Subject: Folding quadcopter to carry our washing and spraying tools

Hello,

We clean roofs, windows and solar panels with our own crews, and repair our machines in our own depots. We need an electric folding quadcopter as a bare carrier. The tanks, pumps and lances are ours. We expect to take 200 a year.

It should be an 840 mm machine, measured motor to motor across the diagonal, and carry 1.5 kg. With that aboard it should hover for 0.35 hours. For gusts at a wall we want full thrust of at least 1.8 times the take-off weight. Ready to fly without a tool it may weigh 7.5 kg at most, so that one person can lift it off a roof. It must take a 3 g landing with the tool on.

Our tools hang underneath by four M3 screws on a 110 x 200 mm rectangle. They need a space 170 mm high and 250 mm wide when the craft stands on the ground. Their plug is a four-pole, T-coded M12. They draw up to 7 A at 22.2 V and need a switching signal.

Folded, with its propellers on, it must stand in a van rack bay 850 x 850 mm and 500 mm high. Folding must need no tools. Nor must changing the battery, which happens many times a day with the tool still hanging there.

It works in drifting spray and splashes of water with mild detergent. Propellers and motors will get broken. A crew should be able to change either on site with hand keys, without opening the body.

We assume you have the usual reach of a drone builder: electronics assembly, castings, machining, composites, moulded and formed plastics, extrusions, sheet metal, printing and finishing, in house or nearby.

Regards,
Fleet manager

The designer's answer:

## Eight kilograms up, 244 N down

I budget 6.0 kg ready to fly. I size the structure for 6.8 kg, because metal parts may take it there, so take-off is 8.3 kg with the tool. A 3 g landing is then 8.3 x 9.81 x 3 = 244 N. Each rotor should give 40 N at full throttle: 160 N against 81.4 N of weight, or 1.97 times. I size the arms for that 40 N, 420 mm from the centre; a freshly charged pack gives about a quarter more for a short while, which their low stresses allow.

## The largest propeller that fits

Neighbouring motors stand 840 / 1.414 = 594 mm apart. A 22 inch propeller, 559 mm, leaves 35 mm between the discs; a 24 inch one would overlap. Hover power rises roughly as the diameter falls, so 18 inch propellers would turn 867 W into about 1,060 W and cost a fifth of the flight.

Loaded hover should take 0.52 N m at 3,160 rpm from each motor. A direct-drive outrunner rated at 0.7 N m, with a 1.2 N m peak, covers it without a reducer. Its shaft runs in two 6 x 15 x 5 mm bearings.

The pack holds 22.2 V x 18 Ah = 400 Wh. Four fifths of that at the 867 W of loaded hover lasts 0.37 h. With 16 Ah the craft would weigh 0.25 kg less, but hover for only 0.34 h.

## A fold that thrust pushes shut

An upright hinge pin would let the arm fold sideways, but thrust would then rock the joint through its clearance and tilt the motor. I lay the pin level, 4.5 mm below the arm's axis, and fold the arm down. Thrust now closes the joint: the moving half presses on the ends of the fixed fork, above the pin.

At the pin the moment is 40 N x 213 mm = 8.5 N m. The ends bear on about 21 mm2, some 11.3 mm above the pin, so they carry 750 N, or 36 MPa. The 5 mm pin sees 750 / (2 x 19.6) = 19 MPa in shear.

A hand-turned collar on an M30 x 1.5 thread stops the arm dropping. Its 30 degree cone centres the moving half. A greased O-ring, squeezed from 2 to 1.78 mm, resists loosening. Run off its thread, the collar slides out along the tube and frees the fold. Small O-rings beside the tongue brake the falling arm.

Folded, each motor hangs 213 mm below its pin, about 132 mm above the ground. The propellers must first be turned to 105 degrees from their arms, so that the blades pass over and under each other.

## Arms clamped between two plates

Each fixed root passes through two slit clamps, centred 60 and 93 mm from the middle. At the outer one the moment is 40 x 327 = 13.1 N m. Across the 33 mm between them that makes 396 N on the inner clamp and 436 N on the outer.

On a 2.5 mm lower plate alone, a strip as wide as the clamp would see 13,100 / (42 x 2.5² / 6) = 300 MPa and let the motors tilt. So an upper plate, 1.5 mm thick, closes the frame 54 mm above the lower one. Both are laser-cut 7075.

The arm tubes are 25 x 1 mm 6061. Carbon would save about 12 g on each 150 mm length, 50 g in all. Aluminium takes dowelled holes well, and a bent tube shows its damage.

## A motor that comes off with the body shut

A speed controller in the body would be sheltered, but three phase leads would then flex in each fold, and its heat would stay in the closed shell. I put it in a milled pod under the motor, stuck to the bay's roof so that the metal carries its heat into the airflow. Four cover screws, three plugs and four M3 screws release the motor. A propeller comes off with its plate and four screws.

## Legs around the tool

Upright legs from the same sockets would stand about 90 mm from the centre and leave only 158 mm between them. Leaning them 23.5 degrees leaves 277 mm at a height of 170 mm.

A level landing puts 61 N on each foam sleeve, 208 mm from the tee's edge. The 14 x 1 mm skid then sees 61 x 208 / 124 = 102 MPa; landing on both front or both rear ends doubles that. The skids are 7075, to spring back. A landing on the splayed legs twists their sockets, so a channel of 2 mm sheet ties the sockets together under the plate.

## The battery between body and tool

A pack on top would mean opening the lid in the spray at every change. I hang a box under the frame instead. The pack slides out through a rear door on two thumb screws, while the floor and the tool stay put. Its nose sits in a printed shoe and a strap holds its tail.

The panels are phenolic laminate, half as dense as aluminium and insulating beside the pack. With the door off and the wing nuts slackened, the floor slides back 14 mm and comes away.

## Spray and current

The shell is one moulding, and the roots enter it through O-rings. Foam seals the lid and the belly, the lower plate has drains, and the power board is varnished. The motors run open, with a covered bay and a drain below.

A 150 A fuse and an anti-spark plug lead the pack to a board with one plug per arm. On the way the plus lead passes through a loop plug in the shell's back, a second anti-spark plug with its two poles bridged. Its socket must be bedded in silicone, which isn't in the model yet; as both poles lie in the plus lead, water between them shorts nothing. Each arm's leads run inside it, with slack in the root for the fold. The tool has its own 10 A fuse and an M12 socket in the box's side. The flight controller stands on soft dampers tuned to about 25 Hz, half the rotors' 53 Hz in hover.

## Processes for 200 sets

Rotational moulding gives a hollow HDPE shell with four arm bosses in one piece; injection moulding would need two halves, joined across the bosses, and far heavier tools. The lid is vacuum-formed. Mast, cap, tees and shoe are sintered nylon, which needs no tool. Clamps, pods and leg sockets are milled, the fold parts and collars turned, and the box panels routed.

## Building and mending

Clamps, leg sockets and box posts go on the lower plate first. Then come the power board, the radio, the upper plate and the shell. The loop plug's socket hangs on its leads until the shell is on, and is then pushed out through its back from inside. The finished arms push in from outside. The box's sides and front, the flight controller, legs, floor and lid follow, then the propellers, battery and door, and the loop plug goes in last.

A whole arm is a depot job. The lid comes off and the flight controller is lifted aside to unplug it, and the box floor comes off to reach the clamp screws.

## Check against the brief

- **840 mm diagonal, 1.5 kg tool:** met, 2 x 420 = 840 mm, and at 3 g the tool puts only 11 N on each of its M3 screws.
- **Hover for 0.35 h:** not shown yet. 22.2 x 18 x 0.8 / 867 = 0.37 h at 8.3 kg is a thin margin on a calculated power, to be tested. With a 7 A pump running throughout, about 0.31 h, which falls short. Whether the pump counts is to be asked of the buyer; if so, the pack must grow to about 22 Ah.
- **Thrust 1.8 times weight:** 160 / (8.3 x 9.81) = 1.97 calculated; to be tested.
- **7.5 kg at most:** 6.0 kg budgeted, and 6.8 kg would still pass; to be weighed.
- **3 g landing:** when level, the skids see 102 MPa and the legs 122 x 127 / 331 = 47 MPa, against yields of about 500 and 275 MPa. Landing on the skids' ends is to be tested, because it loads the legs at their bolt holes; if they give there, the legs need a thicker wall.
- **Space for the tool:** met, 195 mm under the lowest studs for the 170 asked, and 277 mm between the legs for 250.
- **Tool plug, 7 A and signal:** met, the M12 poles carry 12 A each, and pole 4 brings the switching signal.
- **Tool screws:** the holes lie at 110 x 200 mm, but they are plain, so the screws need nuts inside the box. These have still to be added to the model.
- **Rack bay:** met, about 735 mm square and 451 mm high in a bay of 850 and 500 mm.
- **Folding and battery change without tools:** met, as collars, thumb screws, strap and plugs all work by hand.
- **Motor and propeller on site:** met with 1.5, 2 and 2.5 mm hexagon keys, the body shut.
- **Splashes:** to be tested, at the loop plug too, and with detergent. That can crack stressed HDPE, so the shell needs a grade that resists it. The lid's soft foam will not stop a jet, so the craft must not be hosed down.
- **200 a year:** the processes suit it.

Two more weak spots remain. The craft cannot fly on three rotors, and the blades must be set by hand before folding.

A failed rotor would drop 8 kg on whoever stands below. The manual must have the ground under every flight closed off, with room for drift; a parachute would open too late at the height of most roofs and windows.

Hands also turn the blades while the battery plug behind the door may still be in, and a motor could start under them. So the red loop plug in the shell's back cuts the power from outside, and the manual must have it out before anyone touches a blade. The hand that pulls it or puts it in passes between the rear propellers, so the transmitter's motor-cut switch must be thrown first.

## Never over people, and no hands on a live craft

The model that follows has the loop plug and the 18 Ah pack. Its release waits for the tests of hover, thrust, weight, splashes and a landing on the skids' ends, and for the buyer's answer on the pump, the shell's grade of HDPE, the tool's nuts and the loop socket's seal.

design.py (build123d, millimetres) builds the pieces and their assembly, and ends with product, the parts list, where each made piece names the folder of its shop programs. Its other words: bodies: what moves as one, the first standing still; joins: how the copies of a body hold; joints: a tree, each at 0 in the pose drawn; stops: copies that meet at the end of a range; cables: drawn only; order: each copy with the way it comes from, and how far; show: about six seconds of the product at work; carries: the load of its use; yearly: how many are made in a year; spec: the ratings, loads, sizes and flows of such a product; drives: what moves each axis; tools: tool points with their payload; balances: it walks, flies, swims or balances. Part 1 of 3:

FILE: design.py
"""Folding 840 mm X quadcopter, the bare carrier for spraying and washing gear, without tank, pump or lance. Its nose points to -y."""
import functools
import math

from build123d import *


# ---- Main sizes
WHEELBASE = 840
CLEARANCE = 210  # ground to the underside of the battery box
MOTOR_R = WHEELBASE / 2
ARM_Z = 350
ARM_ANGLES = (-135, 45, -45, 135)  # rotors 1 and 2 turn anticlockwise from above, 3 and 4 clockwise
BLADE_ANGLES = (-39, -54, 43, 37)
M3_CLEAR, M4_CLEAR, M25_CLEAR = 3.4, 4.5, 2.9
INSERT_D, INSERT_L = 4, 3  # M3 heat-set insert
WASHER, WASHER_T = (7, 3.2), 0.5  # M3, plain or waved
TAPPING_PILOT = 2.3  # for ST2.9 screws
DOWEL_D, DOWEL_L = 3, 6  # ISO 2338
DOWEL_TIGHT, DOWEL_FREE, DOWEL_LOOSE, DOWEL_WIDE = DOWEL_D - 0.03, DOWEL_D + 0.03, DOWEL_D + 0.1, DOWEL_D + 0.15
SPACER_STUD, SPACER_THREAD = 6, 5  # male-female M3 spacers
COUNTERSINK = 6.72  # ISO 10642 M3

# ---- Shell and lid: rows of height, half width, half length
SKIN = [(314, 92, 134), (320, 99, 144), (330, 104.5, 151.5), (340, 107.2, 155.1), (350, 108, 156), (360, 106.8, 154.7), (369, 102.4, 150.3), (377, 95, 144),
        (385, 84, 135), (392, 70, 118), (398, 50, 88), (401.5, 28, 50), (402.7, 10, 18)]
ROOM = [(316, 90, 132.3), (322, 96.8, 142), (331, 101.7, 148.7), (340, 104.2, 152), (350, 105, 153), (359.5, 103.9, 151.8), (367.5, 99.9, 148),
        (375, 92.8, 141.9), (382.5, 82.3, 133.3)]
LID_ROOM = [(377, 92, 141.4), (381, 86.6, 137.2), (385, 80.2, 131.2), (389, 72.2, 121.3), (393, 61.4, 105.9), (396, 50.1, 88.4),
            (398.5, 36.6, 65.5), (400, 23, 41.2), (400.7, 10, 18)]
FULLNESS = 2.5  # of the plan: 2 would be an ellipse
SHELL_WALL, WALL = 3, 2  # of the shell, and of lid and cap
SEAM_Z, SEAM_GAP = 383, 2
HATCH, BELLY_HOLE = (70, 121), (89, 131)  # half sizes of the openings under the lid and over the lower plate
GASKET_OUT, GASKET_IN, GASKET_T = (83.5, 134.5), (78.5, 129.5), 3
LID_SCREWS = [(0, -119, 391), (-56, 70, 395), (56, 70, 395)]  # x, y and the seat of the head
LID_POSTS = [seat - WALL - SEAM_Z for _, _, seat in LID_SCREWS]
LID_SEAT_D, EAR = 8, 6  # of a screw's seat; an ear's edge from its insert
SHELL_SCREWS = [(x, y) for x in (-52, 52) for y in (-110, 110)]
BELLY_GAP, LIMITER_D = 2, 7  # the shell's foot overhangs the lower plate, and the flanges of its inserts keep this gap for the gasket
BOSS_END, BOSS_D, BOSS_ROOT, BOSS_ROOT_D, BOSS_BLEND, BOSS_LIP, BOSS_HOLE = 152, 34, 112, 48, 8, 6, 30  # where the arms leave the shell
AERIAL_X, AERIAL_D = 145, 10.5
AERIAL_Y, AERIAL_Z, AERIAL_L = 28, 335, 135
SMA_D, SMA_PITCH, SMA_HOLE, SMA_FLAT = 6.35, 0.706, 6.5, 0.5  # SMA bulkhead, 1/4-36 UNS, and its D-shaped hole
SMA_PAD, SMA_PAD_D = (104, 107), 14  # its pad's inner and outer face, and diameter
SMA_FLANGE, SMA_NUT_T, SMA_COUPLING = (11, 2.5), 2, 4.5
SMA_MOUTH = SMA_PAD[1] + SMA_NUT_T + 1  # the aerial's coupling seats on the socket's end, clear of the nut
SMA_L = SMA_MOUTH + SMA_COUPLING - SMA_PAD[0]
SMA_SEAL = (9.5, 2, 1.4)  # a sponge washer in the flange's recess: diameter, free and squeezed thickness

# ---- Satellite mast
MAST_Y, MAST_Z, MAST_D, MAST_FOOT_D = 95, 398, 22, 27
MAST_BORE, MAST_SCREW_R, MAST_HOLE = 11, 8.25, 3.2  # the bore passes the receiver's plug
MAST_SEAL = (21, 2, 1.3)  # a sponge ring under the foot: bore, free and squeezed thickness
CAP_Z, CAP_D, CAP_TOP_D, CAP_H = 430, 74, 63, 21
DISH_D, DISH_T, CAP_SCREW_R = 69, 2.5, 29
RECEIVER_D, RECEIVER_H = 48, 12

# ---- Centre frame
DECK, DECK_TOP, DECK_T = (93, 135), 314, 2.5  # lower plate
DECK_Z, FOOT_Z = DECK_TOP - DECK_T, DECK_TOP + BELLY_GAP
DECK_DRAINS, DECK_DRAIN_D = [(82, 33), (-82, -33)], 2.5
UPPER_Z, UPPER_T, UPPER_HOLE_R = 368, 1.5, 48
CLAMP_AT = (60, 93)  # the two clamps of an arm, from the centre
CLAMP_T, CLAMP_W, CLAMP_SCREW, CLAMP_SLIT, CLAMP_BORE = 8, 42, 17.5, 3, 28
CLAMP_WINDOW, CLAMP_DOWEL = (28, 14, -24.5), 8  # width, height and centre; two dowels line each clamp up on the lower plate

# ---- Arm fold; places along the arm count from the craft's centre
ROOT_START, ROOT_SHOULDER = 55, CLAMP_AT[1] + CLAMP_T / 2
ROOT_D, ROOT_SPIGOT_D = 29, 27.9
ROOT_BORES, ROOT_WAY = [(176, 25), (195, 21)], 15  # each step's end and diameter
GROOVE_X, GROOVE_W, GROOVE_D, ORING_CORD = 185.5, 2.65, 27, 2  # a greased ring, squeezed by a ninth, keeps the collar from shaking loose
SHELL_GROOVE_X = BOSS_END - 4.5  # a like ring seals the root in the shell's lip
THREAD_D, THREAD_PITCH, THREAD_X = 30, 1.5, (190, 198)  # M30 x 1.5 on the root
PIVOT_X, PIVOT_Z, PIN_D, PIN_L = 207, -4.5, 5, 24
PIN_TIGHT, PIN_FREE = PIN_D - 0.03, PIN_D + 0.03  # reamed in root and knuckle; the locked collar covers the pin's ends
FORK_D, FORK_GAP, FORK_REACH, FORK_ROUND = 28, 18, 7, 7.5
FORK_SEAT, FORK_EASE = 5, 0.4  # the fork's ends bear only from this height up, well above the pin, and fall back by so much below
FORK_FLOOR, STOP_END = 7, 11  # behind the pin; folded, a flat that runs so far along the knuckle's underside lies on it
TONGUE_REACH = FORK_FLOOR - 0.2
TONGUE_W, TONGUE_SLOT, TONGUE_ROUND, FLANGE_T = 17.85, 10, 8, 8
BRAKE_RING, BRAKE_SEAT = 6, (10.4, 1.45)  # a dry O-ring in each flank of the tongue brakes the falling arm with some 0.6 N m in all
CONE_ANGLE, CONE_D = 30, 25.4  # the seat between collar and knuckle, and its small end
SPIGOT_L, SPIGOT_BORE, KNUCKLE_WAY = 30, 19, 12
TUBE_DOWEL = 23  # from the tube's inner end: two flush dowels, parallel to the fold's pin, set the motor upright and back the bond
FOLD = 90
COLLAR_X, COLLAR_L, COLLAR_D, COLLAR_NOSE_D, COLLAR_TAPER = 184, 39, 35, 30.5, 9
COLLAR_KNURL = (1, 23)  # from and to; the knurl is pressed in and not drawn
COLLAR_MOUTH, COLLAR_BORE, COLLAR_THREAD, COLLAR_TRAVEL = 30.55, 28.38, (7.5, 17), 34.5  # the bore is the thread's core
TUBE_D, TUBE_WALL = 25, 1
TUBE_X = PIVOT_X + FORK_REACH + FLANGE_T
GLUE_GAP = 0.3  # on the diameter, for epoxy in a raw tube's bore

# ---- Motor pod; places count from the motor's axis and the arm's centre line
POD_MOUTH, POD_FLOOR, POD_NECK, POD_BLEND_END = -83, -47, -45, -28
POD_BORE, BARREL_D, BARREL_FLATS = 28, 33, 32
TRAY_D, TRAY_TOP, TRAY_BOTTOM, TRAY_WALL, POD_BLEND = 66, 6, -9.5, 2, 6.5
LUG_X, LUG_Z, LUG_W, LUG_R, LUG_FOOT = -74, -22, 12, 4.5, 18
SLIT_W, SLIT_SAW_D, SLIT_SAW_AT = 1.5, 50, (-70, -33)
POD_WAY, POD_WAY_Z, SLEEVE_BORE, SLEEVE_L = 11, -2.5, 9, 10  # the way for the leads, and its lining
POD_HOLLOW_D, POD_HOLLOW_END = 22, -40
LOCATOR_X = -65
COVER_T, COVER_SCREW_R, COVER_LOBE_D = 1, 29, 7
POD_GASKET = (0.6, 0.5)  # free and squeezed
COVER_Z = TRAY_BOTTOM - POD_GASKET[1] - COVER_T
DRAIN_X, DRAIN_D, DRAIN_CAP = 23, 8, (14, 3)  # the domed cap under the pod's outer end
GROMMET_GRIP = 0.4  # how much larger a grommet is than its hole
PHASE_SLOT = (23.5, 12, 6)  # place, length, width
BUSH_FLANGE_D, BUSH_FLANGE_L, BUSH_L, BUSH_SLIT = 29.5, 8, 35, 2
PLUG_L, PLUG_BORE, PLUG_FLANGE, PLUG_KEY = 30, 16, (24.8, 1), -4  # a dowel in a notch of the tube clocks the plug
PLUG_HOLLOW = (19, 12)  # diameter and depth
TUBE_L = MOTOR_R + POD_FLOOR - PLUG_FLANGE[1] - TUBE_X
ESC, ESC_X = (32, 15, 11), 2  # stuck with heat-conducting tape to the bay's roof, between the motor's screws
BULLET_D, BULLET_IN, BULLET_SLEEVE = 3.5, 4.5, (5, 8)  # every lead plugs into the speed controller, and each plug passes the arm's bores
THROTTLE_PLUG = (4, 4, 2.5)  # length in and out of its socket, width, height
# x, y, z and the way they face
PHASE_PORTS = [(x, ESC[1] / 2, -0.5, 90) for x in (-9, -3.8, 1.4)]
SUPPLY_PORTS = [(ESC_X - ESC[0] / 2, y, -4.2, 180) for y in (3, -3)]
THROTTLE_PORT = (ESC_X - ESC[0] / 2, 0, 0.8, 180)

# ---- Motor and propeller
MOTOR_D, MOTOR_H = 66, 26
MOTOR_PCD, MOTOR_BASE_T, SHAFT_D, BEARING = 30, 4, 6, (6, 15, 5)
BEARING_Z = (2, 15)
STATOR_D, STACK_Z, STACK_H, SLOTS, POLES, AIR_GAP = 60, 9, 8, 24, 28, 0.25
PROP_D, HUB_D, HUB_H, PROP_PCD = 559, 30, 7, 20  # 22 x 8 inch
PROP_PLATE_D, PROP_PLATE_T = 28, 2
# radius; leading edge across and up; trailing edge across and up; thickness
BLADE = [(6, 11, 3.5, -11, 3.5, 6), (18, 12, 4, -12, 3, 6), (31, 15, 6.5, -16, 1.5, 5), (45, 20, 9, -23, -5, 4.5), (62, 22, 10, -29, -9, 4),
         (90, 22, 10, -32, -8.5, 3.6), (128, 20, 8, -31, -6, 3.2), (170, 16, 5, -28, -3.5, 2.8), (212, 12, 4, -23, -1.5, 2.3),
         (245, 9, 3.5, -17, 0, 1.9), (266, 5.5, 3, -12, 1, 1.5), (PROP_D / 2, -1, 2.5, -6, 2, 0.8)]

# ---- Landing gear; a leg's places count down its axis from the lower plate
TRACK, LEG_LEAN = 434, 23.5
FOAM_D, FOAM_L, FOAM_BORE = 35, 152, 13
SKID_D, SKID_L, SKID_Z = 14, 610, FOAM_D / 2
LEG_D = 22
LEAN_SIN, LEAN_COS = math.sin(math.radians(LEG_LEAN)), math.cos(math.radians(LEG_LEAN))
BEAM_T, BEAM_L, BEAM_W, BEAM_DEPTHS, BEAM_WINDOW = 2, 214, 48, (22, 9), (140, 28)  # a channel under the plate ties the two legs together
SOCKET_Z = DECK_Z - BEAM_T
LEG_SPAN = (SOCKET_Z - SKID_Z) / LEAN_COS
LEG_TOP_X = TRACK / 2 - LEG_SPAN * LEAN_SIN
SOCKET_D, SOCKET_L, SOCKET_FLOOR, SOCKET_HEAD, SOCKET_W, SOCKET_OUT, SOCKET_IN_X = 27, 36, 8, 14, 38, 16.5, 77.5
SOCKET_LUG, SOCKET_LUG_W, SOCKET_PINCH = 23, 12, (-19, 29)
SOCKET_BORE, SOCKET_FLATS, SOCKET_BOLT = LEG_D + 0.2, 25, 23  # room for a raw tube; the seats and the place of the cross bolt
SOCKET_SAW_D, SOCKET_SAW_AT = 50, (-31, 22)  # the slit runs the bore's whole depth
SOCKET_SLIT, SOCKET_CROSS_CUT = 3, 4.5  # a cut of the slit's width under the head, to so far from the leg's axis, frees the lugs
SOCKET_SCREWS = [(x, y) for x in (83.5, 101) for y in (-13.5, 13.5)]
TEE_D, TEE_H, TEE_FLOOR, TEE_SLEEVE_D, TEE_L = 27, 34, 9, 19.5, 42
TEE_GUSSET, TEE_BOLT, TEE_SEAT_D = (8, 21), 27, 8  # a gusset's thickness and height; the cross bolt's place and its seats
TEE_SPIGOT_TOP, TEE_SPIGOT_BORE = 49, 11  # a spigot rises inside the leg
SKID_PIN = (3, 20)  # ISO 8752
LEG_L = LEG_SPAN - SOCKET_FLOOR - TEE_FLOOR
LEG_HOLES, LEG_HOLE_D = (TEE_BOLT - TEE_FLOOR, LEG_L + SOCKET_FLOOR - SOCKET_BOLT), 3.2
CLAMP_PLAY = 0.04  # of the pod's split bush, before it is drawn up

# ---- Battery box
BOX_W = 153
BOX_L, PANEL_T, FLOOR_T, POST = 240, 1.5, 3, (6, 8)
BOX_Z = CLEARANCE + FLOOR_T
BOX_H = DECK_Z - BOX_Z
POST_X, POST_Y = BOX_W / 2 - PANEL_T - POST[0] / 2, BOX_L / 2 - PANEL_T - POST[1] / 2
POSTS = [(x, y) for y in (-POST_Y, POST_Y) for x in (-POST_X, POST_X)]
END_SCREWS, SIDE_SCREWS = (22, 87), (16, 81)  # above the floor
POST_THREADS = (8, 6.5)  # depth at the foot and at the head
STUD_L, STUD_IN = 25, 7
WING_ANGLES = (90, 0, 90, 90)
SLOT_W = 3.6  # for studs, tabs and the beam's flanges
FLOOR_SLIDE, FLOOR_NOTCH, FLOOR_TAIL = 14, (9, 18), 4  # on slackened nuts the floor slides back, and its notches pass over them
TAB_L, TAB_H, KEY_Y, DOOR_TAB_X = 16, 2.5, 50, 45  # tabs of the sides key the floor, those of the door stand in it
VENT = (130, 4)  # along the top of each side
BATTERY, PAD_T = (86, 188, 65), 3
STRAP_Y, STRAP_W, STRAP_T, STRAP_RECESS = 65, 20, 1.2, 1.4  # sunk into the floor's underside, clear of the payload
SHOE_L, SHOE_WALL, SHOE_PLAY, SHOE_FOOT = 28, 1.6, 0.6, (8, 6)  # holds the pack's nose; a foot's diameter and height
SHOE_SCREWS = [(x, y - BATTERY[1] / 2) for x in (-48, 48) for y in (4, 22)]
PAYLOAD_HOLES = [(x, y) for x in (-55, 55) for y in (-100, 100)]  # close to the studs
OUTLET_AT, OUTLET_HOLE = (88, 80), 16.2  # in a side, from its middle and foot: the payload's M12 socket, M16 x 1.5 in the panel
OUTLET_FLANGE, OUTLET_TAIL, OUTLET_THREAD, OUTLET_NUT = (20, 4), 15, (16, 1.5), (19, 3)
OUTLET_WAY, OUTLET_WAY_D = (24, 88), 12  # its leads and their plugs pass the lower plate here

# ---- Electronics, all
BOARD, BOARD_CORNER, BOARD_T, STANDOFF_L = (84, 106), 54, 1.6, 8
BOARD_Z = DECK_TOP + STANDOFF_L
BOARD_TOP = BOARD_Z + BOARD_T
BOARD_HOLES = [(32, 0), (0, 32), (-32, 0), (0, -32)]  # M3 on a 45 mm square
FEED_Y, FEED_PITCH = 45, 16  # where the battery leads meet the board
XT60_R, XT60, XT60_PITCH, XT60_SOCKET_H, XT60_PLUG_H = 40, (8.2, 15.6), 7.2, 8, 16
INLET_Y, INLET, INLET_PITCH, INLET_SCREW, INLET_DROP, INLET_RISE, INLET_GRIP = 110.5, (24, 13), 11, 16.5, 14.5, 8, 14
LOOP_Z, LOOP_PAD, LOOP_FLAT = ARM_Z, 157, (50, 24)  # the loop plug has a like socket, behind a flat pad in the shell's back
LOOP_SEAT = LOOP_PAD - SHELL_WALL  # where its flange bears
XT30, XT30_PITCH, XT30_SOCKET_H, XT30_PLUG_H = (5.2, 10.2), 5, 5, 9
RADIO_FEED, PAYLOAD_FEED = (0, -46, 90), (20, 46, 180)  # x, y and turn of the two XT30 sockets
PLUG_GRIP = 0.04  # how tight a plug is in its socket
MODULE, MODULE_Y, MODULE_SCREW, MODULE_LIFT = (28, 28, 17), 78, 9, 20
RADIO, RADIO_Y, RADIO_SCREW, RADIO_LIFT = (60, 36, 14), -88, 24, 8
MODULE_Z, RADIO_Z = DECK_TOP + MODULE_LIFT, DECK_TOP + RADIO_LIFT
DAMPERS, DAMPER_D, DAMPER_H, DAMPER_HOLE, DAMPER_WALL = [(x, y) for x in (-14, 14) for y in (-56, 56)], 11, 8, 5, 0.8
TRAY_Z = UPPER_Z + UPPER_T + DAMPER_H
PILOT = (44, 62, 13)  # flight controller
PORT, PORT_DEPTH, PORT_GRIP = (8, 4), 5, 5  # signal plugs
PILOT_Z = TRAY_Z + UPPER_T
# x, y and the way they face: four motors, radio, power module, satellite receiver, payload
PILOT_PORTS = [(-PILOT[0] / 2, -12, 180), (PILOT[0] / 2, 12, 0), (PILOT[0] / 2, -12, 0), (-PILOT[0] / 2, 12, 180),
               (0, -PILOT[1] / 2, -90), *[(x, PILOT[1] / 2, 90) for x in (-13, 0, 13)]]

UP = (Align.CENTER, Align.CENTER, Align.MIN)
DOWN = (Align.CENTER, Align.CENTER, Align.MAX)
CUT = Mode.SUBTRACT


def polar(r, angle, across=0.0):
    """The point r out along a line at that angle, and so far to its left."""
    c, s = math.cos(math.radians(angle)), math.sin(math.radians(angle))
    return (r * c - across * s, r * s + across * c)


def ring_of(r, count, start=0):
    return [polar(r, start + 360 * k / count) for k in range(count)]


def oval(a, b):
    """The body's plan, a by b from its centre."""
    def point(t):
        c, s = math.cos(t), math.sin(t)
        k = (abs(c) ** FULLNESS + abs(s) ** FULLNESS) ** (-1 / FULLNESS)
        return (a * k * c, b * k * s)
    return Face(Wire([Edge.make_spline([Vector(point(math.pi * (k + 6) / 12)) for k in range(24)], periodic=True, parameters=list(range(25)))]))


def lofted(rows, count=24):
    """A smooth solid through the rows, by sections at even steps."""
    rail = Edge.make_spline([Vector(a, b, z) for z, a, b in rows])
    steps = [rail @ (k / (count - 1)) for k in range(count)]
    return Solid.make_loft([(Pos(0, 0, p.Z) * oval(p.X, p.Y)).outer_wire() for p in steps])


@functools.cache
def skin():
    return lofted(SKIN)


def outline(points):
    with BuildSketch(mode=Mode.PRIVATE) as sketch:
        Polygon(*points, align=None)
    return sketch.sketch


def corners_near(sketch, *points):
    return [sketch.vertices().sort_by_distance((*p, 0))[0] for p in points]


# Each clamp has a foot screw on its closed side and a pinch screw on its slit side; the two of an arm face opposite ways.
CLAMP_FEET = [polar(r, a, -side * CLAMP_SCREW) for a in ARM_ANGLES for r, side in zip(CLAMP_AT, (1, -1))]
CLAMP_PINCHES = [polar(r, a, side * CLAMP_SCREW) for a in ARM_ANGLES for r, side in zip(CLAMP_AT, (1, -1))]
CLAMP_DOWELS = [polar(r, a, way * side * CLAMP_DOWEL) for a in ARM_ANGLES for r, side in zip(CLAMP_AT, (1, -1)) for way in (-1, 1)]
LOCATING_DOWELS, CLOCKING_DOWELS = CLAMP_DOWELS[::2], CLAMP_DOWELS[1::2]  # the one beside the foot screw has a close hole in the plate, the other a wide one
CLOCK_SCREWS = [polar(CLAMP_AT[0], a) for a in ARM_ANGLES]
LEG_SCREWS = [(side * x, side * y) for side in (1, -1) for x, y in SOCKET_SCREWS]
RADIO_SCREWS = [(x, RADIO_Y) for x in (-RADIO_SCREW, RADIO_SCREW)]
INLET_SCREWS = [(x, INLET_Y) for x in (-INLET_SCREW, INLET_SCREW)]
MODULE_SCREWS = [(x, MODULE_Y) for x in (-MODULE_SCREW, MODULE_SCREW)]
MAST_SCREWS, CAP_SCREWS = ring_of(MAST_SCREW_R, 3, 90), ring_of(CAP_SCREW_R, 3, 90)
MOTOR_SCREWS, COVER_SCREWS, PROP_SCREWS = ring_of(MOTOR_PCD / 2, 4, 45), ring_of(COVER_SCREW_R, 4, 45), ring_of(PROP_PCD / 2, 4, 45)


# ---------------------------------------------------------------- Body
def hull(belly, inset):
    """The shell's closed form with its four arm bosses, so far inside the skin."""
    lip = (BOSS_END - inset, BOSS_D / 2 - 0.85 * inset)
    with BuildSketch(mode=Mode.PRIVATE) as boss:
        Polygon((BOSS_ROOT, 0), (lip[0], 0), lip, (BOSS_ROOT, BOSS_ROOT_D / 2 - inset), align=None)
        fillet(corners_near(boss, lip), BOSS_LIP - inset)
    with BuildPart(mode=Mode.PRIVATE) as form:
        add(belly)
        for angle in ARM_ANGLES:
            plane = Plane((0, 0, ARM_Z), x_dir=(*polar(1, angle), 0), z_dir=(*polar(1, angle + 90), 0))
            revolve(plane * boss.sketch, Axis(plane.origin, plane.x_dir))
        fillet([e for f in form.faces().filter_by(GeomType.CONE) for e in f.edges().filter_by(GeomType.BSPLINE) if e.length > 1], BOSS_BLEND + inset)
        for side in (1, -1):  # flat pads for the aerials' sockets
            with Locations(Plane((side * (SMA_PAD[1] - inset), AERIAL_Y, AERIAL_Z), z_dir=(side, 0, 0))):
                Cone(SMA_PAD_D / 2 + 10 - 0.4 * inset, SMA_PAD_D / 2 - 0.4 * inset, 10, align=DOWN)
        with Locations(Plane((0, LOOP_PAD - inset, LOOP_Z), x_dir=(1, 0, 0), z_dir=(0, 1, 0))):  # and one for the loop plug's
            Box(LOOP_FLAT[0] - 2 * inset, LOOP_FLAT[1] - 2 * inset, 10, align=DOWN)
        with Locations((0, 0, FOOT_Z + inset)):
            Box(400, 400, SEAM_Z - FOOT_Z - 2 * inset, align=UP, mode=Mode.INTERSECT)
    return form.part


def eared(sizes, places):
    """An oval opening, with a straight ear left for each insert"""
    with BuildSketch(mode=Mode.PRIVATE) as opening:
        add(oval(*sizes))
        for x, y, *_ in places:
            with Locations(Pos(x, y) * Rot(0, 0, math.degrees(math.atan2(y / sizes[1] ** 2, x / sizes[0] ** 2))) * Pos(-EAR, 0)):
                Rectangle(40, 160, align=(Align.MIN, Align.CENTER), mode=CUT)
    return opening.sketch


def d_shape(d):
    """A circle with the SMA bulkhead's flat, toward +x."""
    with BuildSketch(mode=Mode.PRIVATE) as shape:
        Circle(d / 2)
        with Locations((d / 2 - SMA_FLAT, 0)):
            Rectangle(d, d, align=(Align.MIN, Align.CENTER), mode=CUT)
    return shape.sketch


AERIAL_PLANES = [Plane((0, AERIAL_Y, AERIAL_Z), x_dir=(0, 0, -1), z_dir=(side, 0, 0)) for side in (1, -1)]


def make_shell():
    with BuildPart() as shell:
        add(hull(skin(), 0))
        add(hull(lofted(ROOM), SHELL_WALL), mode=CUT)
        extrude(Pos(0, 0, SEAM_Z) * eared(HATCH, LID_SCREWS), 2 * SHELL_WALL, dir=(0, 0, -1), mode=CUT)
        extrude(Pos(0, 0, FOOT_Z) * eared(BELLY_HOLE, SHELL_SCREWS), 3 * SHELL_WALL, dir=(0, 0, 1), mode=CUT)
        with Locations(*[(x, y, SEAM_Z) for x, y, _ in LID_SCREWS], *[(x, y, FOOT_Z) for x, y in SHELL_SCREWS]):
            Cylinder(INSERT_D / 2, 4 * SHELL_WALL, mode=CUT)
        for plane in AERIAL_PLANES:
            extrude(plane.offset(SMA_PAD[1]) * d_shape(SMA_HOLE), 2 * SHELL_WALL, both=True, mode=CUT)
        with Locations(Plane((0, LOOP_PAD, LOOP_Z), x_dir=(1, 0, 0), z_dir=(0, 1, 0))):
            Box(INLET[0] + 1, INLET[1] + 1, 4 * SHELL_WALL, mode=CUT)
            with Locations((-INLET_SCREW, 0), (INLET_SCREW, 0)):
                Cylinder(M3_CLEAR / 2, 4 * SHELL_WALL, mode=CUT)
        with Locations(*[Plane((*polar(BOSS_END, angle), ARM_Z), z_dir=(*polar(1, angle), 0)) for angle in ARM_ANGLES]):
            Cylinder(BOSS_HOLE / 2, 30, mode=CUT)
    return shell.part


def crown(form, inset):
    """The lid's form with flat seats for its screws and the mast, so far inside the skin."""
    seats = [(place, LID_SEAT_D / 2) for place in LID_SCREWS] + [((0, MAST_Y, MAST_Z), MAST_FOOT_D / 2 + 0.5)]
    with BuildPart(mode=Mode.PRIVATE) as top:
        add(form)
        for (x, y, z), r in seats:
            with Locations((x, y, z - inset)):
                Cone(r + 8 - 0.4 * inset, r - 0.4 * inset, 8, align=DOWN)
                Cone(r + 0.5 + 0.3 * inset, r + 10.5 + 0.3 * inset, 6, align=UP, mode=CUT)
    return top.part


def make_lid():
    with BuildPart() as lid:
        add(crown(skin(), 0))
        split(bisect_by=Plane.XY.offset(SEAM_Z + SEAM_GAP))
        add(crown(lofted(LID_ROOM), WALL), mode=CUT)
        with Locations(*LID_SCREWS):
            Cylinder(M3_CLEAR / 2, 3 * WALL, mode=CUT)
        with Locations((0, MAST_Y, MAST_Z)):
            Cylinder(MAST_BORE / 2, 3 * WALL, mode=CUT)
            with Locations(*MAST_SCREWS):
                Cylinder(MAST_HOLE / 2, 3 * WALL, mode=CUT)
    return lid.part


def gasket(outer, inner):
    with BuildPart() as ring:
        with BuildSketch():
            add(oval(*outer))
            add(oval(*inner), mode=CUT)
        extrude(amount=GASKET_T)
    return ring.part


def make_lid_gasket():
    """Soft EPDM foam, 3 kPa at half its thickness, stuck under the lid's rim; a firmer sponge would bow the lid between its three screws"""
    return gasket(GASKET_OUT, GASKET_IN)


def make_belly_gasket():
    """Foam stuck round the lower plate; the shell's foot squeezes it by a third"""
    return gasket(DECK, BELLY_HOLE)


def make_mast():
    top, rebate, lift = CAP_Z - MAST_Z, MAST_SEAL[0] / 2, MAST_SEAL[2]
    with BuildPart() as mast:
        with BuildSketch(Plane.XZ) as half:
            Polygon((MAST_BORE / 2, 0), (rebate, 0), (rebate, lift), (MAST_FOOT_D / 2, lift), (MAST_FOOT_D / 2, lift + 1), (MAST_D / 2, 5), (MAST_D / 2, top), (DISH_D / 2, top),
                    (DISH_D / 2, top + DISH_T), (MAST_BORE / 2, top + DISH_T), align=None)
            fillet(corners_near(half, (MAST_D / 2, 5), (MAST_D / 2, top)), 3)
        revolve(axis=Axis.Z)
        with Locations(*MAST_SCREWS):
            Cylinder(TAPPING_PILOT / 2, 9, align=UP, mode=CUT)
        with Locations(*[(x, y, top) for x, y in CAP_SCREWS]):
            Cylinder(1.6, 10, mode=CUT)
    return mast.part


def make_cap():
    def dome(inset, low):
        with BuildSketch(Plane.XZ, mode=Mode.PRIVATE) as half:
            with BuildLine():
                rim = (CAP_TOP_D / 2 - inset, CAP_H - 1.5 - inset)
                Polyline((0, CAP_H - inset), (0, low), (CAP_D / 2 - inset, low), (CAP_D / 2 - inset, DISH_T), rim)
                TangentArc((0, CAP_H - inset), rim, tangent=(1, 0))
            make_face()
            fillet(corners_near(half, rim), 7 - inset)
        return half.sketch
    with BuildPart() as cap:
        revolve(dome(0, 0), Axis.Z)
        revolve(dome(WALL, -1), Axis.Z, mode=CUT)
        with Locations(*[(x, y, DISH_T) for x, y in CAP_SCREWS]):
            Cylinder(3, 10.5, align=UP)
            Cylinder(TAPPING_PILOT / 2, 8.5, align=UP, mode=CUT)
    return cap.part


# ---------------------------------------------------------------- Centre frame
def plate(face, thickness, *holes):
    """A flat plate with sets of (diameter, places)."""
    with BuildPart() as part:
        extrude(face, thickness, dir=(0, 0, 1))
        for d, places in holes:
            with Locations(*places):
                Cylinder(d / 2, 3 * thickness, mode=CUT)
    return part.part


def lower_plate_face():
    with BuildSketch(mode=Mode.PRIVATE) as face:
        add(oval(*DECK))
        RectangleRounded(BOX_W, BOX_L, 2)
        RectangleRounded(2 * (LEG_TOP_X + SOCKET_OUT / LEAN_COS), BEAM_W, 5)  # ears over the leg sockets
        fillet([v for v in face.vertices() if 80 < abs(v.X) < 100 and abs(v.Y) < 30 or 40 < abs(v.X) < 60 or 76 < abs(v.X) < 77 and abs(v.Y) < 110], 4)
        with Locations((0, INLET_Y)):
            RectangleRounded(INLET[0] + 1, INLET[1] + 1, 2.5, mode=CUT)
    return face.sketch


LOWER_PLATE_HOLES = [(M3_CLEAR, CLAMP_FEET + CLAMP_PINCHES + POSTS + SHELL_SCREWS + BOARD_HOLES + RADIO_SCREWS + MODULE_SCREWS + INLET_SCREWS), (M4_CLEAR, LEG_SCREWS),
                     (DECK_DRAIN_D, DECK_DRAINS), (OUTLET_WAY_D, [OUTLET_WAY])]


def make_lower_plate():
    return plate(lower_plate_face(), DECK_T, *LOWER_PLATE_HOLES, (DOWEL_FREE, LOCATING_DOWELS), (DOWEL_WIDE, CLOCKING_DOWELS))


def upper_plate_face():
    """A ring deck over the eight clamps"""
    with BuildSketch(mode=Mode.PRIVATE) as face:
        Polygon(*[polar(ROOT_SHOULDER + 1, a, side * (CLAMP_W / 2 + 1.5)) for a in sorted(ARM_ANGLES) for side in (-1, 1)], align=None)
        fillet(face.vertices(), 5)
        Circle(UPPER_HOLE_R, mode=CUT)
    return face.sketch


def make_upper_plate():
    return plate(upper_plate_face(), UPPER_T, (M3_CLEAR, CLAMP_FEET + CLOCK_SCREWS), (DAMPER_HOLE, DAMPERS))


def pilot_tray_face():
    """The flight controller's tray"""
    with BuildSketch(mode=Mode.PRIVATE) as face:
        RectangleRounded(PILOT[0], 2 * DAMPERS[-1][1] + 12, 6)
        with Locations((0, -43), (0, 43)):
            RectangleRounded(34, 12, 4, mode=CUT)
    return face.sketch


def make_pilot_tray():
    return plate(pilot_tray_face(), UPPER_T, (DAMPER_HOLE, DAMPERS))


CLAMP_FOOT, CLAMP_HEAD = DECK_TOP - ARM_Z, UPPER_Z - ARM_Z
CLAMP_THREAD = 9


def clamp_blank():
    with BuildSketch(mode=Mode.PRIVATE) as blank, Locations((0, (CLAMP_FOOT + CLAMP_HEAD) / 2)):
        RectangleRounded(CLAMP_W, CLAMP_HEAD - CLAMP_FOOT, 1)
    return blank.sketch


def clamp_window():
    with BuildSketch(mode=Mode.PRIVATE) as window, Locations((0, CLAMP_WINDOW[2])):
        RectangleRounded(*CLAMP_WINDOW[:2], 4.5)
    return window.sketch


def make_arm_clamp():
    """A slit clamp that stands between the plates, its bore along z"""
    with BuildPart() as clamp:
        with BuildSketch():
            add(clamp_blank())
            add(clamp_window(), mode=CUT)
            Circle(CLAMP_BORE / 2, mode=CUT)
            with Locations((CLAMP_W / 2, 0)):
                Rectangle(CLAMP_W / 2, CLAMP_SLIT, mode=CUT)
        extrude(amount=CLAMP_T / 2, both=True)
        with Locations(Plane((0, CLAMP_FOOT, 0), x_dir=(1, 0, 0), z_dir=(0, 1, 0))):
            with Locations((CLAMP_SCREW, 0)):
                Cylinder(1.75, -CLAMP_FOOT, align=UP, mode=CUT)
            with Locations((-CLAMP_DOWEL, 0), (CLAMP_DOWEL, 0)):
                Cylinder(DOWEL_TIGHT / 2, DOWEL_L, align=UP, mode=CUT)
            with Locations((-CLAMP_SCREW, 0)):
                add(tapped(3, CLAMP_THREAD), mode=CUT)
        with Locations(Plane((0, CLAMP_HEAD, 0), x_dir=(1, 0, 0), z_dir=(0, -1, 0))):
            with Locations((CLAMP_SCREW, 0), (0, 0)):
                Cylinder(1.5, CLAMP_HEAD, align=UP, mode=CUT)
            with Locations((-CLAMP_SCREW, 0)):
                add(tapped(3, CLAMP_THREAD), mode=CUT)
    return clamp.part


PITCH = {2.5: 0.45, 3: 0.5, 4: 0.7}
POINT = 1 / math.tan(math.radians(59))  # height of a drill's point over its radius


def tapped(d, depth):
    """A blind tapped hole along +z: the thread, two pitches of pilot and the drill's point."""
    r, end = (d - PITCH[d]) / 2, depth + 2 * PITCH[d]
    return Solid.revolve((Plane.XZ * outline([(0, 0), (d / 2, 0), (d / 2, depth), (r, depth), (r, end), (0, end + r * POINT)])).face(), 360, Axis.Z)


# ---------------------------------------------------------------- Arms
# Turned outlines are lists of (along, radius); root and knuckle count from the fold's pin.
def root_outside():
    x = [v - PIVOT_X for v in (ROOT_START, ROOT_SHOULDER, GROOVE_X, GROOVE_X + GROOVE_W, THREAD_X[1])]
    return [(x[0], ROOT_SPIGOT_D / 2 - 0.5), (x[0] + 0.5, ROOT_SPIGOT_D / 2), (x[1], ROOT_SPIGOT_D / 2), (x[1], ROOT_D / 2),
            (x[2] - 1.5, ROOT_D / 2), (x[2] - 1, THREAD_D / 2), (x[2], THREAD_D / 2), (x[2], GROOVE_D / 2), (x[3], GROOVE_D / 2), (x[3], THREAD_D / 2),
            (x[4], THREAD_D / 2), (x[4] + (THREAD_D - FORK_D) / 2, FORK_D / 2),
            (FORK_REACH - 0.5, FORK_D / 2), (FORK_REACH, FORK_D / 2 - 0.5)]


def root_inside():
    """Drilled steps, from the spigot's end."""
    points = [(ROOT_START - PIVOT_X, ROOT_BORES[0][1] / 2)]
    for (end, d), next_d in zip(ROOT_BORES, (ROOT_BORES[1][1], ROOT_WAY)):
        points += [(end - PIVOT_X, d / 2), (end - PIVOT_X + (d - next_d) / 2 * POINT, next_d / 2)]
    return points + [(FORK_REACH, ROOT_WAY / 2)]


def fork_relief():
    """What the cheeks lose ahead of and below the pin, so that the knuckle's shoulder swings past."""
    low = PIVOT_Z - FORK_REACH + 0.2
    with BuildSketch(mode=Mode.PRIVATE) as relief:
        Polygon((-2, low), (-2, -20), (12, -20), (12, FORK_SEAT), (FORK_REACH, FORK_SEAT), (FORK_REACH - FORK_EASE, low), align=None)
        fillet(corners_near(relief, (FORK_REACH - FORK_EASE, low)), FORK_ROUND)
    return relief.sketch


def make_arm_root():
    """The fixed half of the fold: a spigot for the clamps, the collar's thread and a fork."""
    with BuildPart() as root:
        revolve(outline(root_outside() + root_inside()[::-1]), Axis.X)
        with BuildSketch(), Locations((SHELL_GROOVE_X - PIVOT_X, GROOVE_D / 2)):
            Rectangle(GROOVE_W, ORING_CORD, align=(Align.MIN, Align.MIN))
        revolve(axis=Axis.X, mode=CUT)
        with Locations((-FORK_FLOOR, 0, 0)):
            Box(30, FORK_GAP, 40, align=(Align.MIN, Align.CENTER, Align.CENTER), mode=CUT)
        extrude(Plane.XZ * fork_relief(), 20, both=True, mode=CUT)
        with Locations(Plane((0, 0, PIVOT_Z), z_dir=(0, 1, 0))):
            Cylinder(PIN_TIGHT / 2, 40, mode=CUT)
        with Locations((CLAMP_AT[0] - PIVOT_X, 0, 0)):
            Cylinder(1.55, 20, align=UP, mode=CUT)  # takes the tip of the screw that clocks the fold
    return root.part


KNUCKLE_SHOULDER = FORK_REACH + FLANGE_T


def cone_length(d):
    """Of the collar's seat, from that diameter to its small end."""
    return (d - CONE_D) / 2 / math.tan(math.radians(CONE_ANGLE))


def knuckle_outside():
    end, spigot = KNUCKLE_SHOULDER + SPIGOT_L, TUBE_D / 2 - TUBE_WALL - GLUE_GAP / 2
    return [(-TONGUE_REACH, FORK_D / 2), (KNUCKLE_SHOULDER - cone_length(FORK_D), FORK_D / 2), (KNUCKLE_SHOULDER, CONE_D / 2), (KNUCKLE_SHOULDER, spigot),
            (end - 0.8, spigot), (end, spigot - 0.8)]


STOP_Z = PIVOT_Z - FORK_FLOOR


def tongue_relief():
    """What the knuckle's underside loses, to leave the stop's flat and a round that swings past the fork's floor."""
    with BuildSketch(mode=Mode.PRIVATE) as relief:
        Polygon((STOP_END, STOP_Z), (STOP_END, -20), (-12, -20), (-12, 0), (-TONGUE_REACH, 0), (-TONGUE_REACH, STOP_Z), align=None)
        fillet(corners_near(relief, (-TONGUE_REACH, STOP_Z)), TONGUE_ROUND)
    return relief.sketch


def make_arm_knuckle():
    """The moving half of the fold: a slotted tongue, the collar's cone and a spigot bonded and pinned in the tube"""
    inside = [(KNUCKLE_SHOULDER + SPIGOT_L, SPIGOT_BORE / 2), (KNUCKLE_SHOULDER, SPIGOT_BORE / 2), (KNUCKLE_SHOULDER - (SPIGOT_BORE - KNUCKLE_WAY) / 2 * POINT, KNUCKLE_WAY / 2),
              (-TONGUE_REACH, KNUCKLE_WAY / 2)]
    with BuildPart() as knuckle:
        revolve(outline(knuckle_outside() + inside), Axis.X)
        behind = (Align.MAX, Align.CENTER, Align.CENTER)
        with Locations((FORK_REACH, 0, 0)):
            Box(30, TONGUE_SLOT, 40, align=behind, mode=CUT)
            with Locations((0, TONGUE_W / 2 + 5), (0, -TONGUE_W / 2 - 5)):
                Box(30, 10, 40, align=behind, mode=CUT)
        extrude(Plane.XZ * tongue_relief(), 20, both=True, mode=CUT)
        with Locations(Plane((0, 0, PIVOT_Z), z_dir=(0, 1, 0))):
            Cylinder(PIN_FREE / 2, 40, mode=CUT)
            with Locations((0, 0, -TONGUE_W / 2), (0, 0, TONGUE_W / 2)):
                Cylinder(BRAKE_SEAT[0] / 2, 2 * BRAKE_SEAT[1], mode=CUT)
        with Locations(Plane((KNUCKLE_SHOULDER + TUBE_DOWEL, 0, 0), z_dir=(0, 1, 0))):
            Cylinder(DOWEL_TIGHT / 2, 40, mode=CUT)
    return knuckle.part


def collar_outside():
    return [(0, COLLAR_D / 2 - 0.8), (0.8, COLLAR_D / 2), (COLLAR_L - COLLAR_TAPER, COLLAR_D / 2), (COLLAR_L, COLLAR_NOSE_D / 2)]


def collar_mouth():
    """A lead-in for the seal, and the bore that it runs in."""
    return [(0, COLLAR_MOUTH / 2 + 0.5), (1.2, COLLAR_MOUTH / 2), (COLLAR_THREAD[0] - (COLLAR_MOUTH - THREAD_D) / 2, COLLAR_MOUTH / 2)]


def collar_seat():
    """The cone that bears on the knuckle, and the nose round the tube."""
    end = TUBE_X - COLLAR_X
    return [(end - cone_length(COLLAR_BORE), COLLAR_BORE / 2), (end, CONE_D / 2), (COLLAR_L, CONE_D / 2)]


def make_lock_collar():
    """Screwed onto the root, its cone centres the knuckle and draws it against the fork's ends; run off and slid along the tube, it frees the fold."""
    screwed = [(COLLAR_THREAD[0], THREAD_D / 2), (COLLAR_THREAD[1], THREAD_D / 2), (COLLAR_THREAD[1], COLLAR_BORE / 2)]
    with BuildPart() as collar:
        revolve(outline(collar_outside() + (collar_mouth() + screwed + collar_seat())[::-1]), Axis.X)
    return collar.part


def tube(d, bore, length):
    with BuildPart() as part:
        with BuildSketch():
            Circle(d / 2)
            Circle(bore / 2, mode=CUT)
        extrude(amount=length)
    return part.part


LOCATOR_IN = LOCATOR_X - POD_FLOOR  # from the plug's outer end
TUBE_HOLES, TUBE_NOTCH = (TUBE_DOWEL, TUBE_L + PLUG_FLANGE[1] + LOCATOR_IN), TUBE_L + PLUG_FLANGE[1] + PLUG_KEY


def tube_notch():
    """Seen from the side, with x along the tube"""
    with BuildSketch(mode=Mode.PRIVATE) as notch:
        SlotCenterPoint((TUBE_L, 0), (TUBE_NOTCH - 0.5, 0), DOWEL_LOOSE)
    return notch.sketch


TUBE_FLANK = Plane((0, 0, 0), x_dir=(0, 0, 1), z_dir=(0, 1, 0))


def make_arm_tube():
    with BuildPart() as arm:
        add(tube(TUBE_D, TUBE_D - 2 * TUBE_WALL, TUBE_L))
        with Locations(*[TUBE_FLANK.shift_origin((0, 0, z)) for z in TUBE_HOLES]):
            Cylinder(DOWEL_LOOSE / 2, 40, mode=CUT)
        extrude(TUBE_FLANK * tube_notch(), TUBE_D, mode=CUT)
    return arm.part


def bush_outside():
    r = POD_BORE / 2 - CLAMP_PLAY / 2
    return [(-BUSH_FLANGE_L, BUSH_FLANGE_D / 2), (0, BUSH_FLANGE_D / 2), (0, r), (BUSH_L - 0.5, r), (BUSH_L, r - 0.5)]


BUSH_BORE = TUBE_D + CLAMP_PLAY


def make_pod_bush():
    """The bright split sleeve between tube and pod."""
    with BuildPart() as bush:
        revolve(outline(bush_outside() + [(BUSH_L, BUSH_BORE / 2), (-BUSH_FLANGE_L, BUSH_BORE / 2)]), Axis.X)
        Box(100, BUSH_SLIT, 20, align=DOWN, mode=CUT)
        with Locations(Plane((LOCATOR_X - POD_MOUTH, 0, 0), z_dir=(0, 1, 0))):
            Cylinder(M3_CLEAR / 2, 40, mode=CUT)
    return bush.part


def plug_outside():
    r = TUBE_D / 2 - TUBE_WALL - GLUE_GAP / 2
    return [(-PLUG_L, r - 0.8), (0.8 - PLUG_L, r), (-PLUG_FLANGE[1], r), (-PLUG_FLANGE[1], PLUG_FLANGE[0] / 2), (0, PLUG_FLANGE[0] / 2)]


def make_tube_plug():
    """Keeps the clamp from crushing the tube, and takes the two locating screws"""
    d, depth = PLUG_HOLLOW
    with BuildPart() as plug:
        revolve(outline(plug_outside() + [(0, d / 2), (-depth, d / 2), (-depth - (d - PLUG_BORE) / 2 * POINT, PLUG_BORE / 2), (-PLUG_L, PLUG_BORE / 2)]), Axis.X)
        with Locations(Plane((LOCATOR_IN, 0, 0), z_dir=(0, 1, 0))):
            Cylinder(1.5, 40, mode=CUT)
        with Locations(Plane((PLUG_KEY, 0, 0), z_dir=(0, 1, 0))):
            Cylinder(DOWEL_TIGHT / 2, 20, align=UP, mode=CUT)
    return plug.part


def pod_section(with_tray):
    """The pod seen along the arm: barrel and lug, and further out the tray blended to them."""
    with BuildSketch(mode=Mode.PRIVATE) as section:
        Circle(BARREL_D / 2)
        Rectangle(BARREL_FLATS, BARREL_D + 2, mode=Mode.INTERSECT)
        Rectangle(LUG_W, LUG_R - LUG_Z, align=(Align.CENTER, Align.MAX))
        fillet(corners_near(section, (-LUG_W / 2, -15), (LUG_W / 2, -15)), POD_BLEND)
        if with_tray:
            with Locations((0, (TRAY_TOP + TRAY_BOTTOM) / 2)):
                Rectangle(TRAY_D + 2, TRAY_TOP - TRAY_BOTTOM)
            fillet(corners_near(section, *[(side * 14.5, z) for side in (-1, 1) for z in (TRAY_TOP, TRAY_BOTTOM)]), POD_BLEND)
    return section.sketch


def pod_plan():
    """The pod from above: the barrel, and two flanks that run tangent into the round tray."""
    knee = (POD_NECK + 1.6, BARREL_FLATS / 2)
    angle = math.degrees(math.atan2(knee[1], knee[0]) - math.acos(TRAY_D / 2 / math.hypot(*knee)))
    touch = polar(TRAY_D / 2, angle)
    with BuildSketch(mode=Mode.PRIVATE) as plan:
        with BuildLine():
            Polyline(touch, knee, (POD_MOUTH, knee[1]), (POD_MOUTH, -knee[1]), (knee[0], -knee[1]), (touch[0], -touch[1]))
            ThreePointArc(touch, (TRAY_D / 2, 0), (touch[0], -touch[1]))
        make_face()
        fillet(corners_near(plan, knee, (knee[0], -knee[1])), POD_BLEND)
    return plan.sketch


def pod_bay():
    """The speed controller's bay, with four lobes for the cover's screws"""
    with BuildSketch(mode=Mode.PRIVATE) as bay:
        Circle(TRAY_D / 2 - TRAY_WALL)
        with Locations(*COVER_SCREWS):
            Circle(COVER_LOBE_D / 2, mode=CUT)
        fillet([v for v in bay.vertices() if min(abs(v.X), abs(v.Y)) > 5 and math.hypot(v.X, v.Y) > COVER_SCREW_R + 1], 4.5)
    return bay.sketch


def lug_relief():
    """What is taken off the keel ahead of and behind the pinch lug."""
    keel, foot = -BARREL_D / 2, LUG_Z - LUG_R
    bends = [(LUG_X - LUG_R - 2, keel), (LUG_X - LUG_R - 0.5, foot), (LUG_X + LUG_R + 1, foot), (LUG_X + LUG_FOOT - LUG_R, keel)]
    with BuildSketch(mode=Mode.PRIVATE) as relief:
        Polygon((POD_MOUTH - 10, keel), *bends, (POD_BLEND_END + 2, keel), (POD_BLEND_END + 2, foot - 2), (POD_MOUTH - 10, foot - 2), align=None)
        fillet(corners_near(relief, bends[1], bends[2]), LUG_R)
        fillet(corners_near(relief, bends[0], bends[3]), POD_BLEND)
    return relief.sketch


SCOOP_R = TRAY_D / 2 + 1
COVER_THREAD = 6


def make_motor_pod():
    with BuildPart() as pod:
        extrude(Plane.YZ.offset(POD_MOUTH) * pod_section(False), POD_NECK - POD_MOUTH, dir=(1, 0, 0))
        extrude(Plane.YZ.offset(POD_NECK) * pod_section(True), TRAY_D / 2 + 1 - POD_NECK, dir=(1, 0, 0))
        for z, way in ((TRAY_TOP, 1), (TRAY_BOTTOM, -1)):  # scoops round the motor and the cover
            revolve(Plane.XZ * outline([(0, z), (SCOOP_R, z), (SCOOP_R + 20, z + way * 20), (0, z + way * 20)]), Axis.Z, mode=CUT)
        extrude(pod_plan(), 40, both=True, mode=Mode.INTERSECT)
        extrude(Plane.XZ * lug_relief(), 20, both=True, mode=CUT)
        with Locations(Plane.YZ.offset(POD_MOUTH)):
            Cylinder(POD_BORE / 2, POD_FLOOR - POD_MOUTH, align=UP, mode=CUT)
            with Locations((0, POD_WAY_Z)):
                Cylinder(POD_HOLLOW_D / 2, POD_HOLLOW_END - POD_MOUTH, align=UP, mode=CUT)
                Cylinder(POD_WAY / 2, -POD_MOUTH - 10, align=UP, mode=CUT)
        extrude(Pos(0, 0, TRAY_BOTTOM) * pod_bay(), TRAY_TOP - TRAY_WALL - TRAY_BOTTOM, dir=(0, 0, 1), mode=CUT)
        with BuildSketch(Plane.XY.offset(TRAY_TOP)):
            with Locations(*MOTOR_SCREWS):
                Circle(M3_CLEAR / 2)
            with Locations((PHASE_SLOT[0], 0)):
                SlotOverall(*PHASE_SLOT[1:], rotation=90)
        extrude(amount=-TRAY_WALL, mode=CUT)
        with Locations(*[(x, y, TRAY_BOTTOM) for x, y in COVER_SCREWS]):
            add(tapped(2.5, COVER_THREAD), mode=CUT)
        with BuildSketch(Plane.XZ):  # the saw's slit
            SlotCenterPoint((SLIT_SAW_AT[0] - 20, SLIT_SAW_AT[1]), SLIT_SAW_AT, SLIT_SAW_D)
        extrude(amount=SLIT_W / 2, both=True, mode=CUT)
        with Locations(*[Plane((x, 0, z), z_dir=(0, 1, 0)) for x, z in ((LUG_X, LUG_Z), (LOCATOR_X, 0))]):
            Cylinder(M3_CLEAR / 2, 40, mode=CUT)
    return pod.part


def make_pod_gasket():
    """Keeps spray from the plugs in the bay"""
    with BuildPart() as gasket:
        with BuildSketch():
            Circle(TRAY_D / 2)
            add(pod_bay(), mode=CUT)
            with Locations(*COVER_SCREWS):
                Circle(M25_CLEAR / 2, mode=CUT)
        extrude(amount=POD_GASKET[0])
    return gasket.part


def make_pod_cover():
    """Closes the bay; its cap drains what the open motor lets in"""
    with BuildPart() as cover:
        Cylinder(TRAY_D / 2, COVER_T, align=UP)
        with Locations(*COVER_SCREWS):
            Cylinder(M25_CLEAR / 2, 3 * COVER_T, mode=CUT)
        with Locations((DRAIN_X, 0)):
            Cylinder(DRAIN_D / 2, 3 * COVER_T, mode=CUT)
    return cover.part


def make_propeller_plate():
    with BuildPart() as washer:
        Cylinder(PROP_PLATE_D / 2, PROP_PLATE_T, align=UP)
        Cylinder(SHAFT_D / 2 + 0.15, 3 * PROP_PLATE_T, mode=CUT)
        with Locations(*PROP_SCREWS):
            Cylinder(M3_CLEAR / 2, 3 * PROP_PLATE_T, mode=CUT)
    return washer.part

# ---------------------------------------------------------------- Landing gear
def beam_side(top):
    """A flange's outline, from that height; it tapers beside the sockets"""
    middle, end = BEAM_DEPTHS
    with BuildSketch(mode=Mode.PRIVATE) as side:
        Polygon((-BEAM_L / 2, top), (BEAM_L / 2, top), (BEAM_L / 2, end), (BOX_W / 2, middle), (-BOX_W / 2, middle), (-BEAM_L / 2, end), align=None)
        fillet([v for v in side.vertices() if v.Y > top], 3)
    return side.sketch


def beam_cutouts():
    with BuildSketch(mode=Mode.PRIVATE) as cutouts:
        RectangleRounded(*BEAM_WINDOW, 10)
        with Locations(*LEG_SCREWS):
            Circle(M4_CLEAR / 2)
    return cutouts.sketch


def make_leg_beam():
    """Takes the splayed legs' moment off the lower plate; its web lies on z = 0"""
    with BuildPart() as beam:
        with BuildSketch(Plane.YZ):
            for inset, mode in ((0, Mode.ADD), (BEAM_T, CUT)):
                with Locations((0, inset)):
                    RectangleRounded(BEAM_W - 2 * inset, 2 * BEAM_DEPTHS[0], 2 * BEAM_T - inset, align=(Align.CENTER, Align.MIN), mode=mode)
        extrude(amount=BEAM_L / 2, both=True)
        extrude(Plane.XZ * beam_side(0), BEAM_W, both=True, mode=Mode.INTERSECT)
        extrude(beam_cutouts(), BEAM_T, mode=CUT)
    return beam.part


def socket_point(x, z):
    """A point of the craft's front view in the right socket's frame, whose z runs up the leg."""
    dx, dz = x - LEG_TOP_X, z - SOCKET_Z
    return (dx * LEAN_COS + dz * LEAN_SIN, dz * LEAN_COS - dx * LEAN_SIN)


def socket_boss():
    with BuildSketch(mode=Mode.PRIVATE) as boss:
        Circle(SOCKET_D / 2)
        Rectangle(SOCKET_D + 2, SOCKET_FLATS, mode=Mode.INTERSECT)
        with Locations((-SOCKET_LUG / 2, 0)):
            RectangleRounded(SOCKET_LUG, SOCKET_LUG_W, 1)
        fillet(corners_near(boss, (-12, -SOCKET_LUG_W / 2), (-12, SOCKET_LUG_W / 2)), 6.2)
    return boss.sketch


def socket_head():
    with BuildSketch(mode=Mode.PRIVATE) as head:
        with Locations(((SOCKET_OUT - SOCKET_LUG) / 2, 0)):
            RectangleRounded(SOCKET_OUT + SOCKET_LUG, SOCKET_W, 4)
    return head.sketch


def socket_side():
    """The face that bears on the beam, and the upright one beside the battery box."""
    return outline([socket_point(*p) for p in ((SOCKET_IN_X, SOCKET_Z), (SOCKET_IN_X, SOCKET_Z - 60), (SOCKET_IN_X + 60, SOCKET_Z - 60), (SOCKET_IN_X + 60, SOCKET_Z))])


SOCKET_THREAD = 7


def make_leg_socket():
    with BuildPart() as socket:
        extrude(Pos(0, 0, -SOCKET_HEAD) * socket_head(), 2 * SOCKET_HEAD, dir=(0, 0, 1))
        extrude(Pos(0, 0, -SOCKET_L) * socket_boss(), SOCKET_L - SOCKET_HEAD, dir=(0, 0, 1))
        extrude(Plane.XZ * socket_side(), SOCKET_W, both=True, mode=Mode.INTERSECT)
        with Locations((0, 0, -SOCKET_FLOOR)):
            Cylinder(SOCKET_BORE / 2, SOCKET_L, align=DOWN, mode=CUT)
        with BuildSketch(Plane.XZ):  # the saw's slit
            SlotCenterPoint((SOCKET_SAW_AT[0], -SOCKET_SAW_AT[1] - 20), (SOCKET_SAW_AT[0], -SOCKET_SAW_AT[1]), SOCKET_SAW_D)
        extrude(amount=SOCKET_SLIT / 2, both=True, mode=CUT)
        with Locations((-SOCKET_CROSS_CUT, 0, -SOCKET_HEAD)):
            Box(SOCKET_LUG, SOCKET_W, SOCKET_SLIT, align=(Align.MAX, Align.CENTER, Align.MAX), mode=CUT)
        with Locations(*[Plane((x, 0, -down), z_dir=(0, 1, 0)) for x, down in (SOCKET_PINCH, (0, SOCKET_BOLT))]):
            Cylinder(M3_CLEAR / 2, 40, mode=CUT)
        for x, y in SOCKET_SCREWS:
            u, w = socket_point(x, SOCKET_Z)
            with Locations(Plane((u, y, w), z_dir=(-LEAN_SIN, 0, -LEAN_COS))):
                add(tapped(4, SOCKET_THREAD), mode=CUT)
    return socket.part


def make_leg():
    with BuildPart() as leg:
        add(tube(LEG_D, LEG_D - 2 * TUBE_WALL, LEG_L))
        with Locations(*[Plane((0, 0, z), z_dir=(0, 1, 0)) for z in LEG_HOLES]):
            Cylinder(LEG_HOLE_D / 2, 40, mode=CUT)
    return leg.part


def make_skid():
    with BuildPart() as skid:
        add(tube(SKID_D, SKID_D - 2 * TUBE_WALL, SKID_L))
        with Locations(Plane((0, 0, SKID_L / 2), z_dir=(1, 0, 0))):
            Cylinder(SKID_PIN[0] / 2, 40, mode=CUT)
    return skid.part


def make_foam():
    return tube(FOAM_D, FOAM_BORE, FOAM_L)


def make_tee():
    """The leg is bonded between a closed cup and a spigot, and bolted across; the skid is bonded and pinned"""
    cup, spigot = (LEG_D + GLUE_GAP) / 2, (LEG_D - GLUE_GAP) / 2 - TUBE_WALL
    with BuildPart() as tee:
        Cylinder(TEE_SLEEVE_D / 2, TEE_L, rotation=(90, 0, 0))
        with BuildSketch(Plane.XZ):
            Polygon((0, -3), (TEE_SLEEVE_D / 2 - 1.5, -3), (TEE_D / 2, TEE_FLOOR - 2), (TEE_D / 2, TEE_H - 1), (TEE_D / 2 - 1, TEE_H), (0, TEE_H), align=None)
        revolve(axis=Axis.Z)
        with BuildSketch(Plane.YZ):
            half = [(TEE_L / 2 - 0.5, 0), (TEE_L / 2 - 0.5, TEE_SLEEVE_D / 2 + 1), (TEE_D / 2 - 1, TEE_GUSSET[1])]
            Polygon(*half, *[(-y, z) for y, z in half[::-1]], align=None)
        extrude(amount=TEE_GUSSET[0] / 2, both=True)
        with Locations(Plane((0, 0, TEE_BOLT), z_dir=(0, 1, 0))):
            Cylinder(TEE_SEAT_D / 2, TEE_D + 1)
        with Locations((0, 0, TEE_FLOOR)):
            Cylinder(cup, TEE_H, align=UP, mode=CUT)
        with BuildSketch(Plane.XZ):
            Polygon((0, TEE_FLOOR), (spigot, TEE_FLOOR), (spigot, TEE_SPIGOT_TOP - 1), (spigot - 1, TEE_SPIGOT_TOP), (TEE_SPIGOT_BORE / 2, TEE_SPIGOT_TOP),
                    (TEE_SPIGOT_BORE / 2, TEE_FLOOR + 5), (0, TEE_FLOOR + 5), align=None)
        revolve(axis=Axis.Z)
        Cylinder((SKID_D + GLUE_GAP) / 2, 2 * TEE_L, rotation=(90, 0, 0), mode=CUT)
        Cylinder(SKID_PIN[0] / 2, 2 * TEE_D, rotation=(0, 90, 0), mode=CUT)
        with Locations(Plane((0, 0, TEE_BOLT), z_dir=(0, 1, 0))):
            Cylinder(M3_CLEAR / 2, 2 * TEE_D, mode=CUT)
    return tee.part


# ---------------------------------------------------------------- Battery box
END_HOLES = [(x, z) for x in (-POST_X, POST_X) for z in END_SCREWS]
SIDE_HOLES = [(y, z) for y in (-POST_Y, POST_Y) for z in SIDE_SCREWS]


DOOR_HOLES = [(x, END_SCREWS[1]) for x in (-POST_X, POST_X)]
PANEL_CORNER = 1.6  # the router's inside corner


def box_front_face():
    with BuildSketch(mode=Mode.PRIVATE) as face:
        RectangleRounded(BOX_W, BOX_H, 1, align=(Align.CENTER, Align.MIN))
    return face.sketch


def make_box_front():
    return plate(box_front_face(), PANEL_T, (M3_CLEAR, END_HOLES))


def tabbed(length, height, places):
    """A panel with tabs that stand in the floor"""
    with BuildSketch(mode=Mode.PRIVATE) as face:
        RectangleRounded(length, height, 1, align=(Align.CENTER, Align.MIN))
        with Locations(*[(x, 0) for x in places]):
            RectangleRounded(TAB_L, 2 * TAB_H, 0.8)
        fillet(corners_near(face, *[(x + side * TAB_L / 2, 0) for x in places for side in (-1, 1)]), PANEL_CORNER)
    return face.sketch
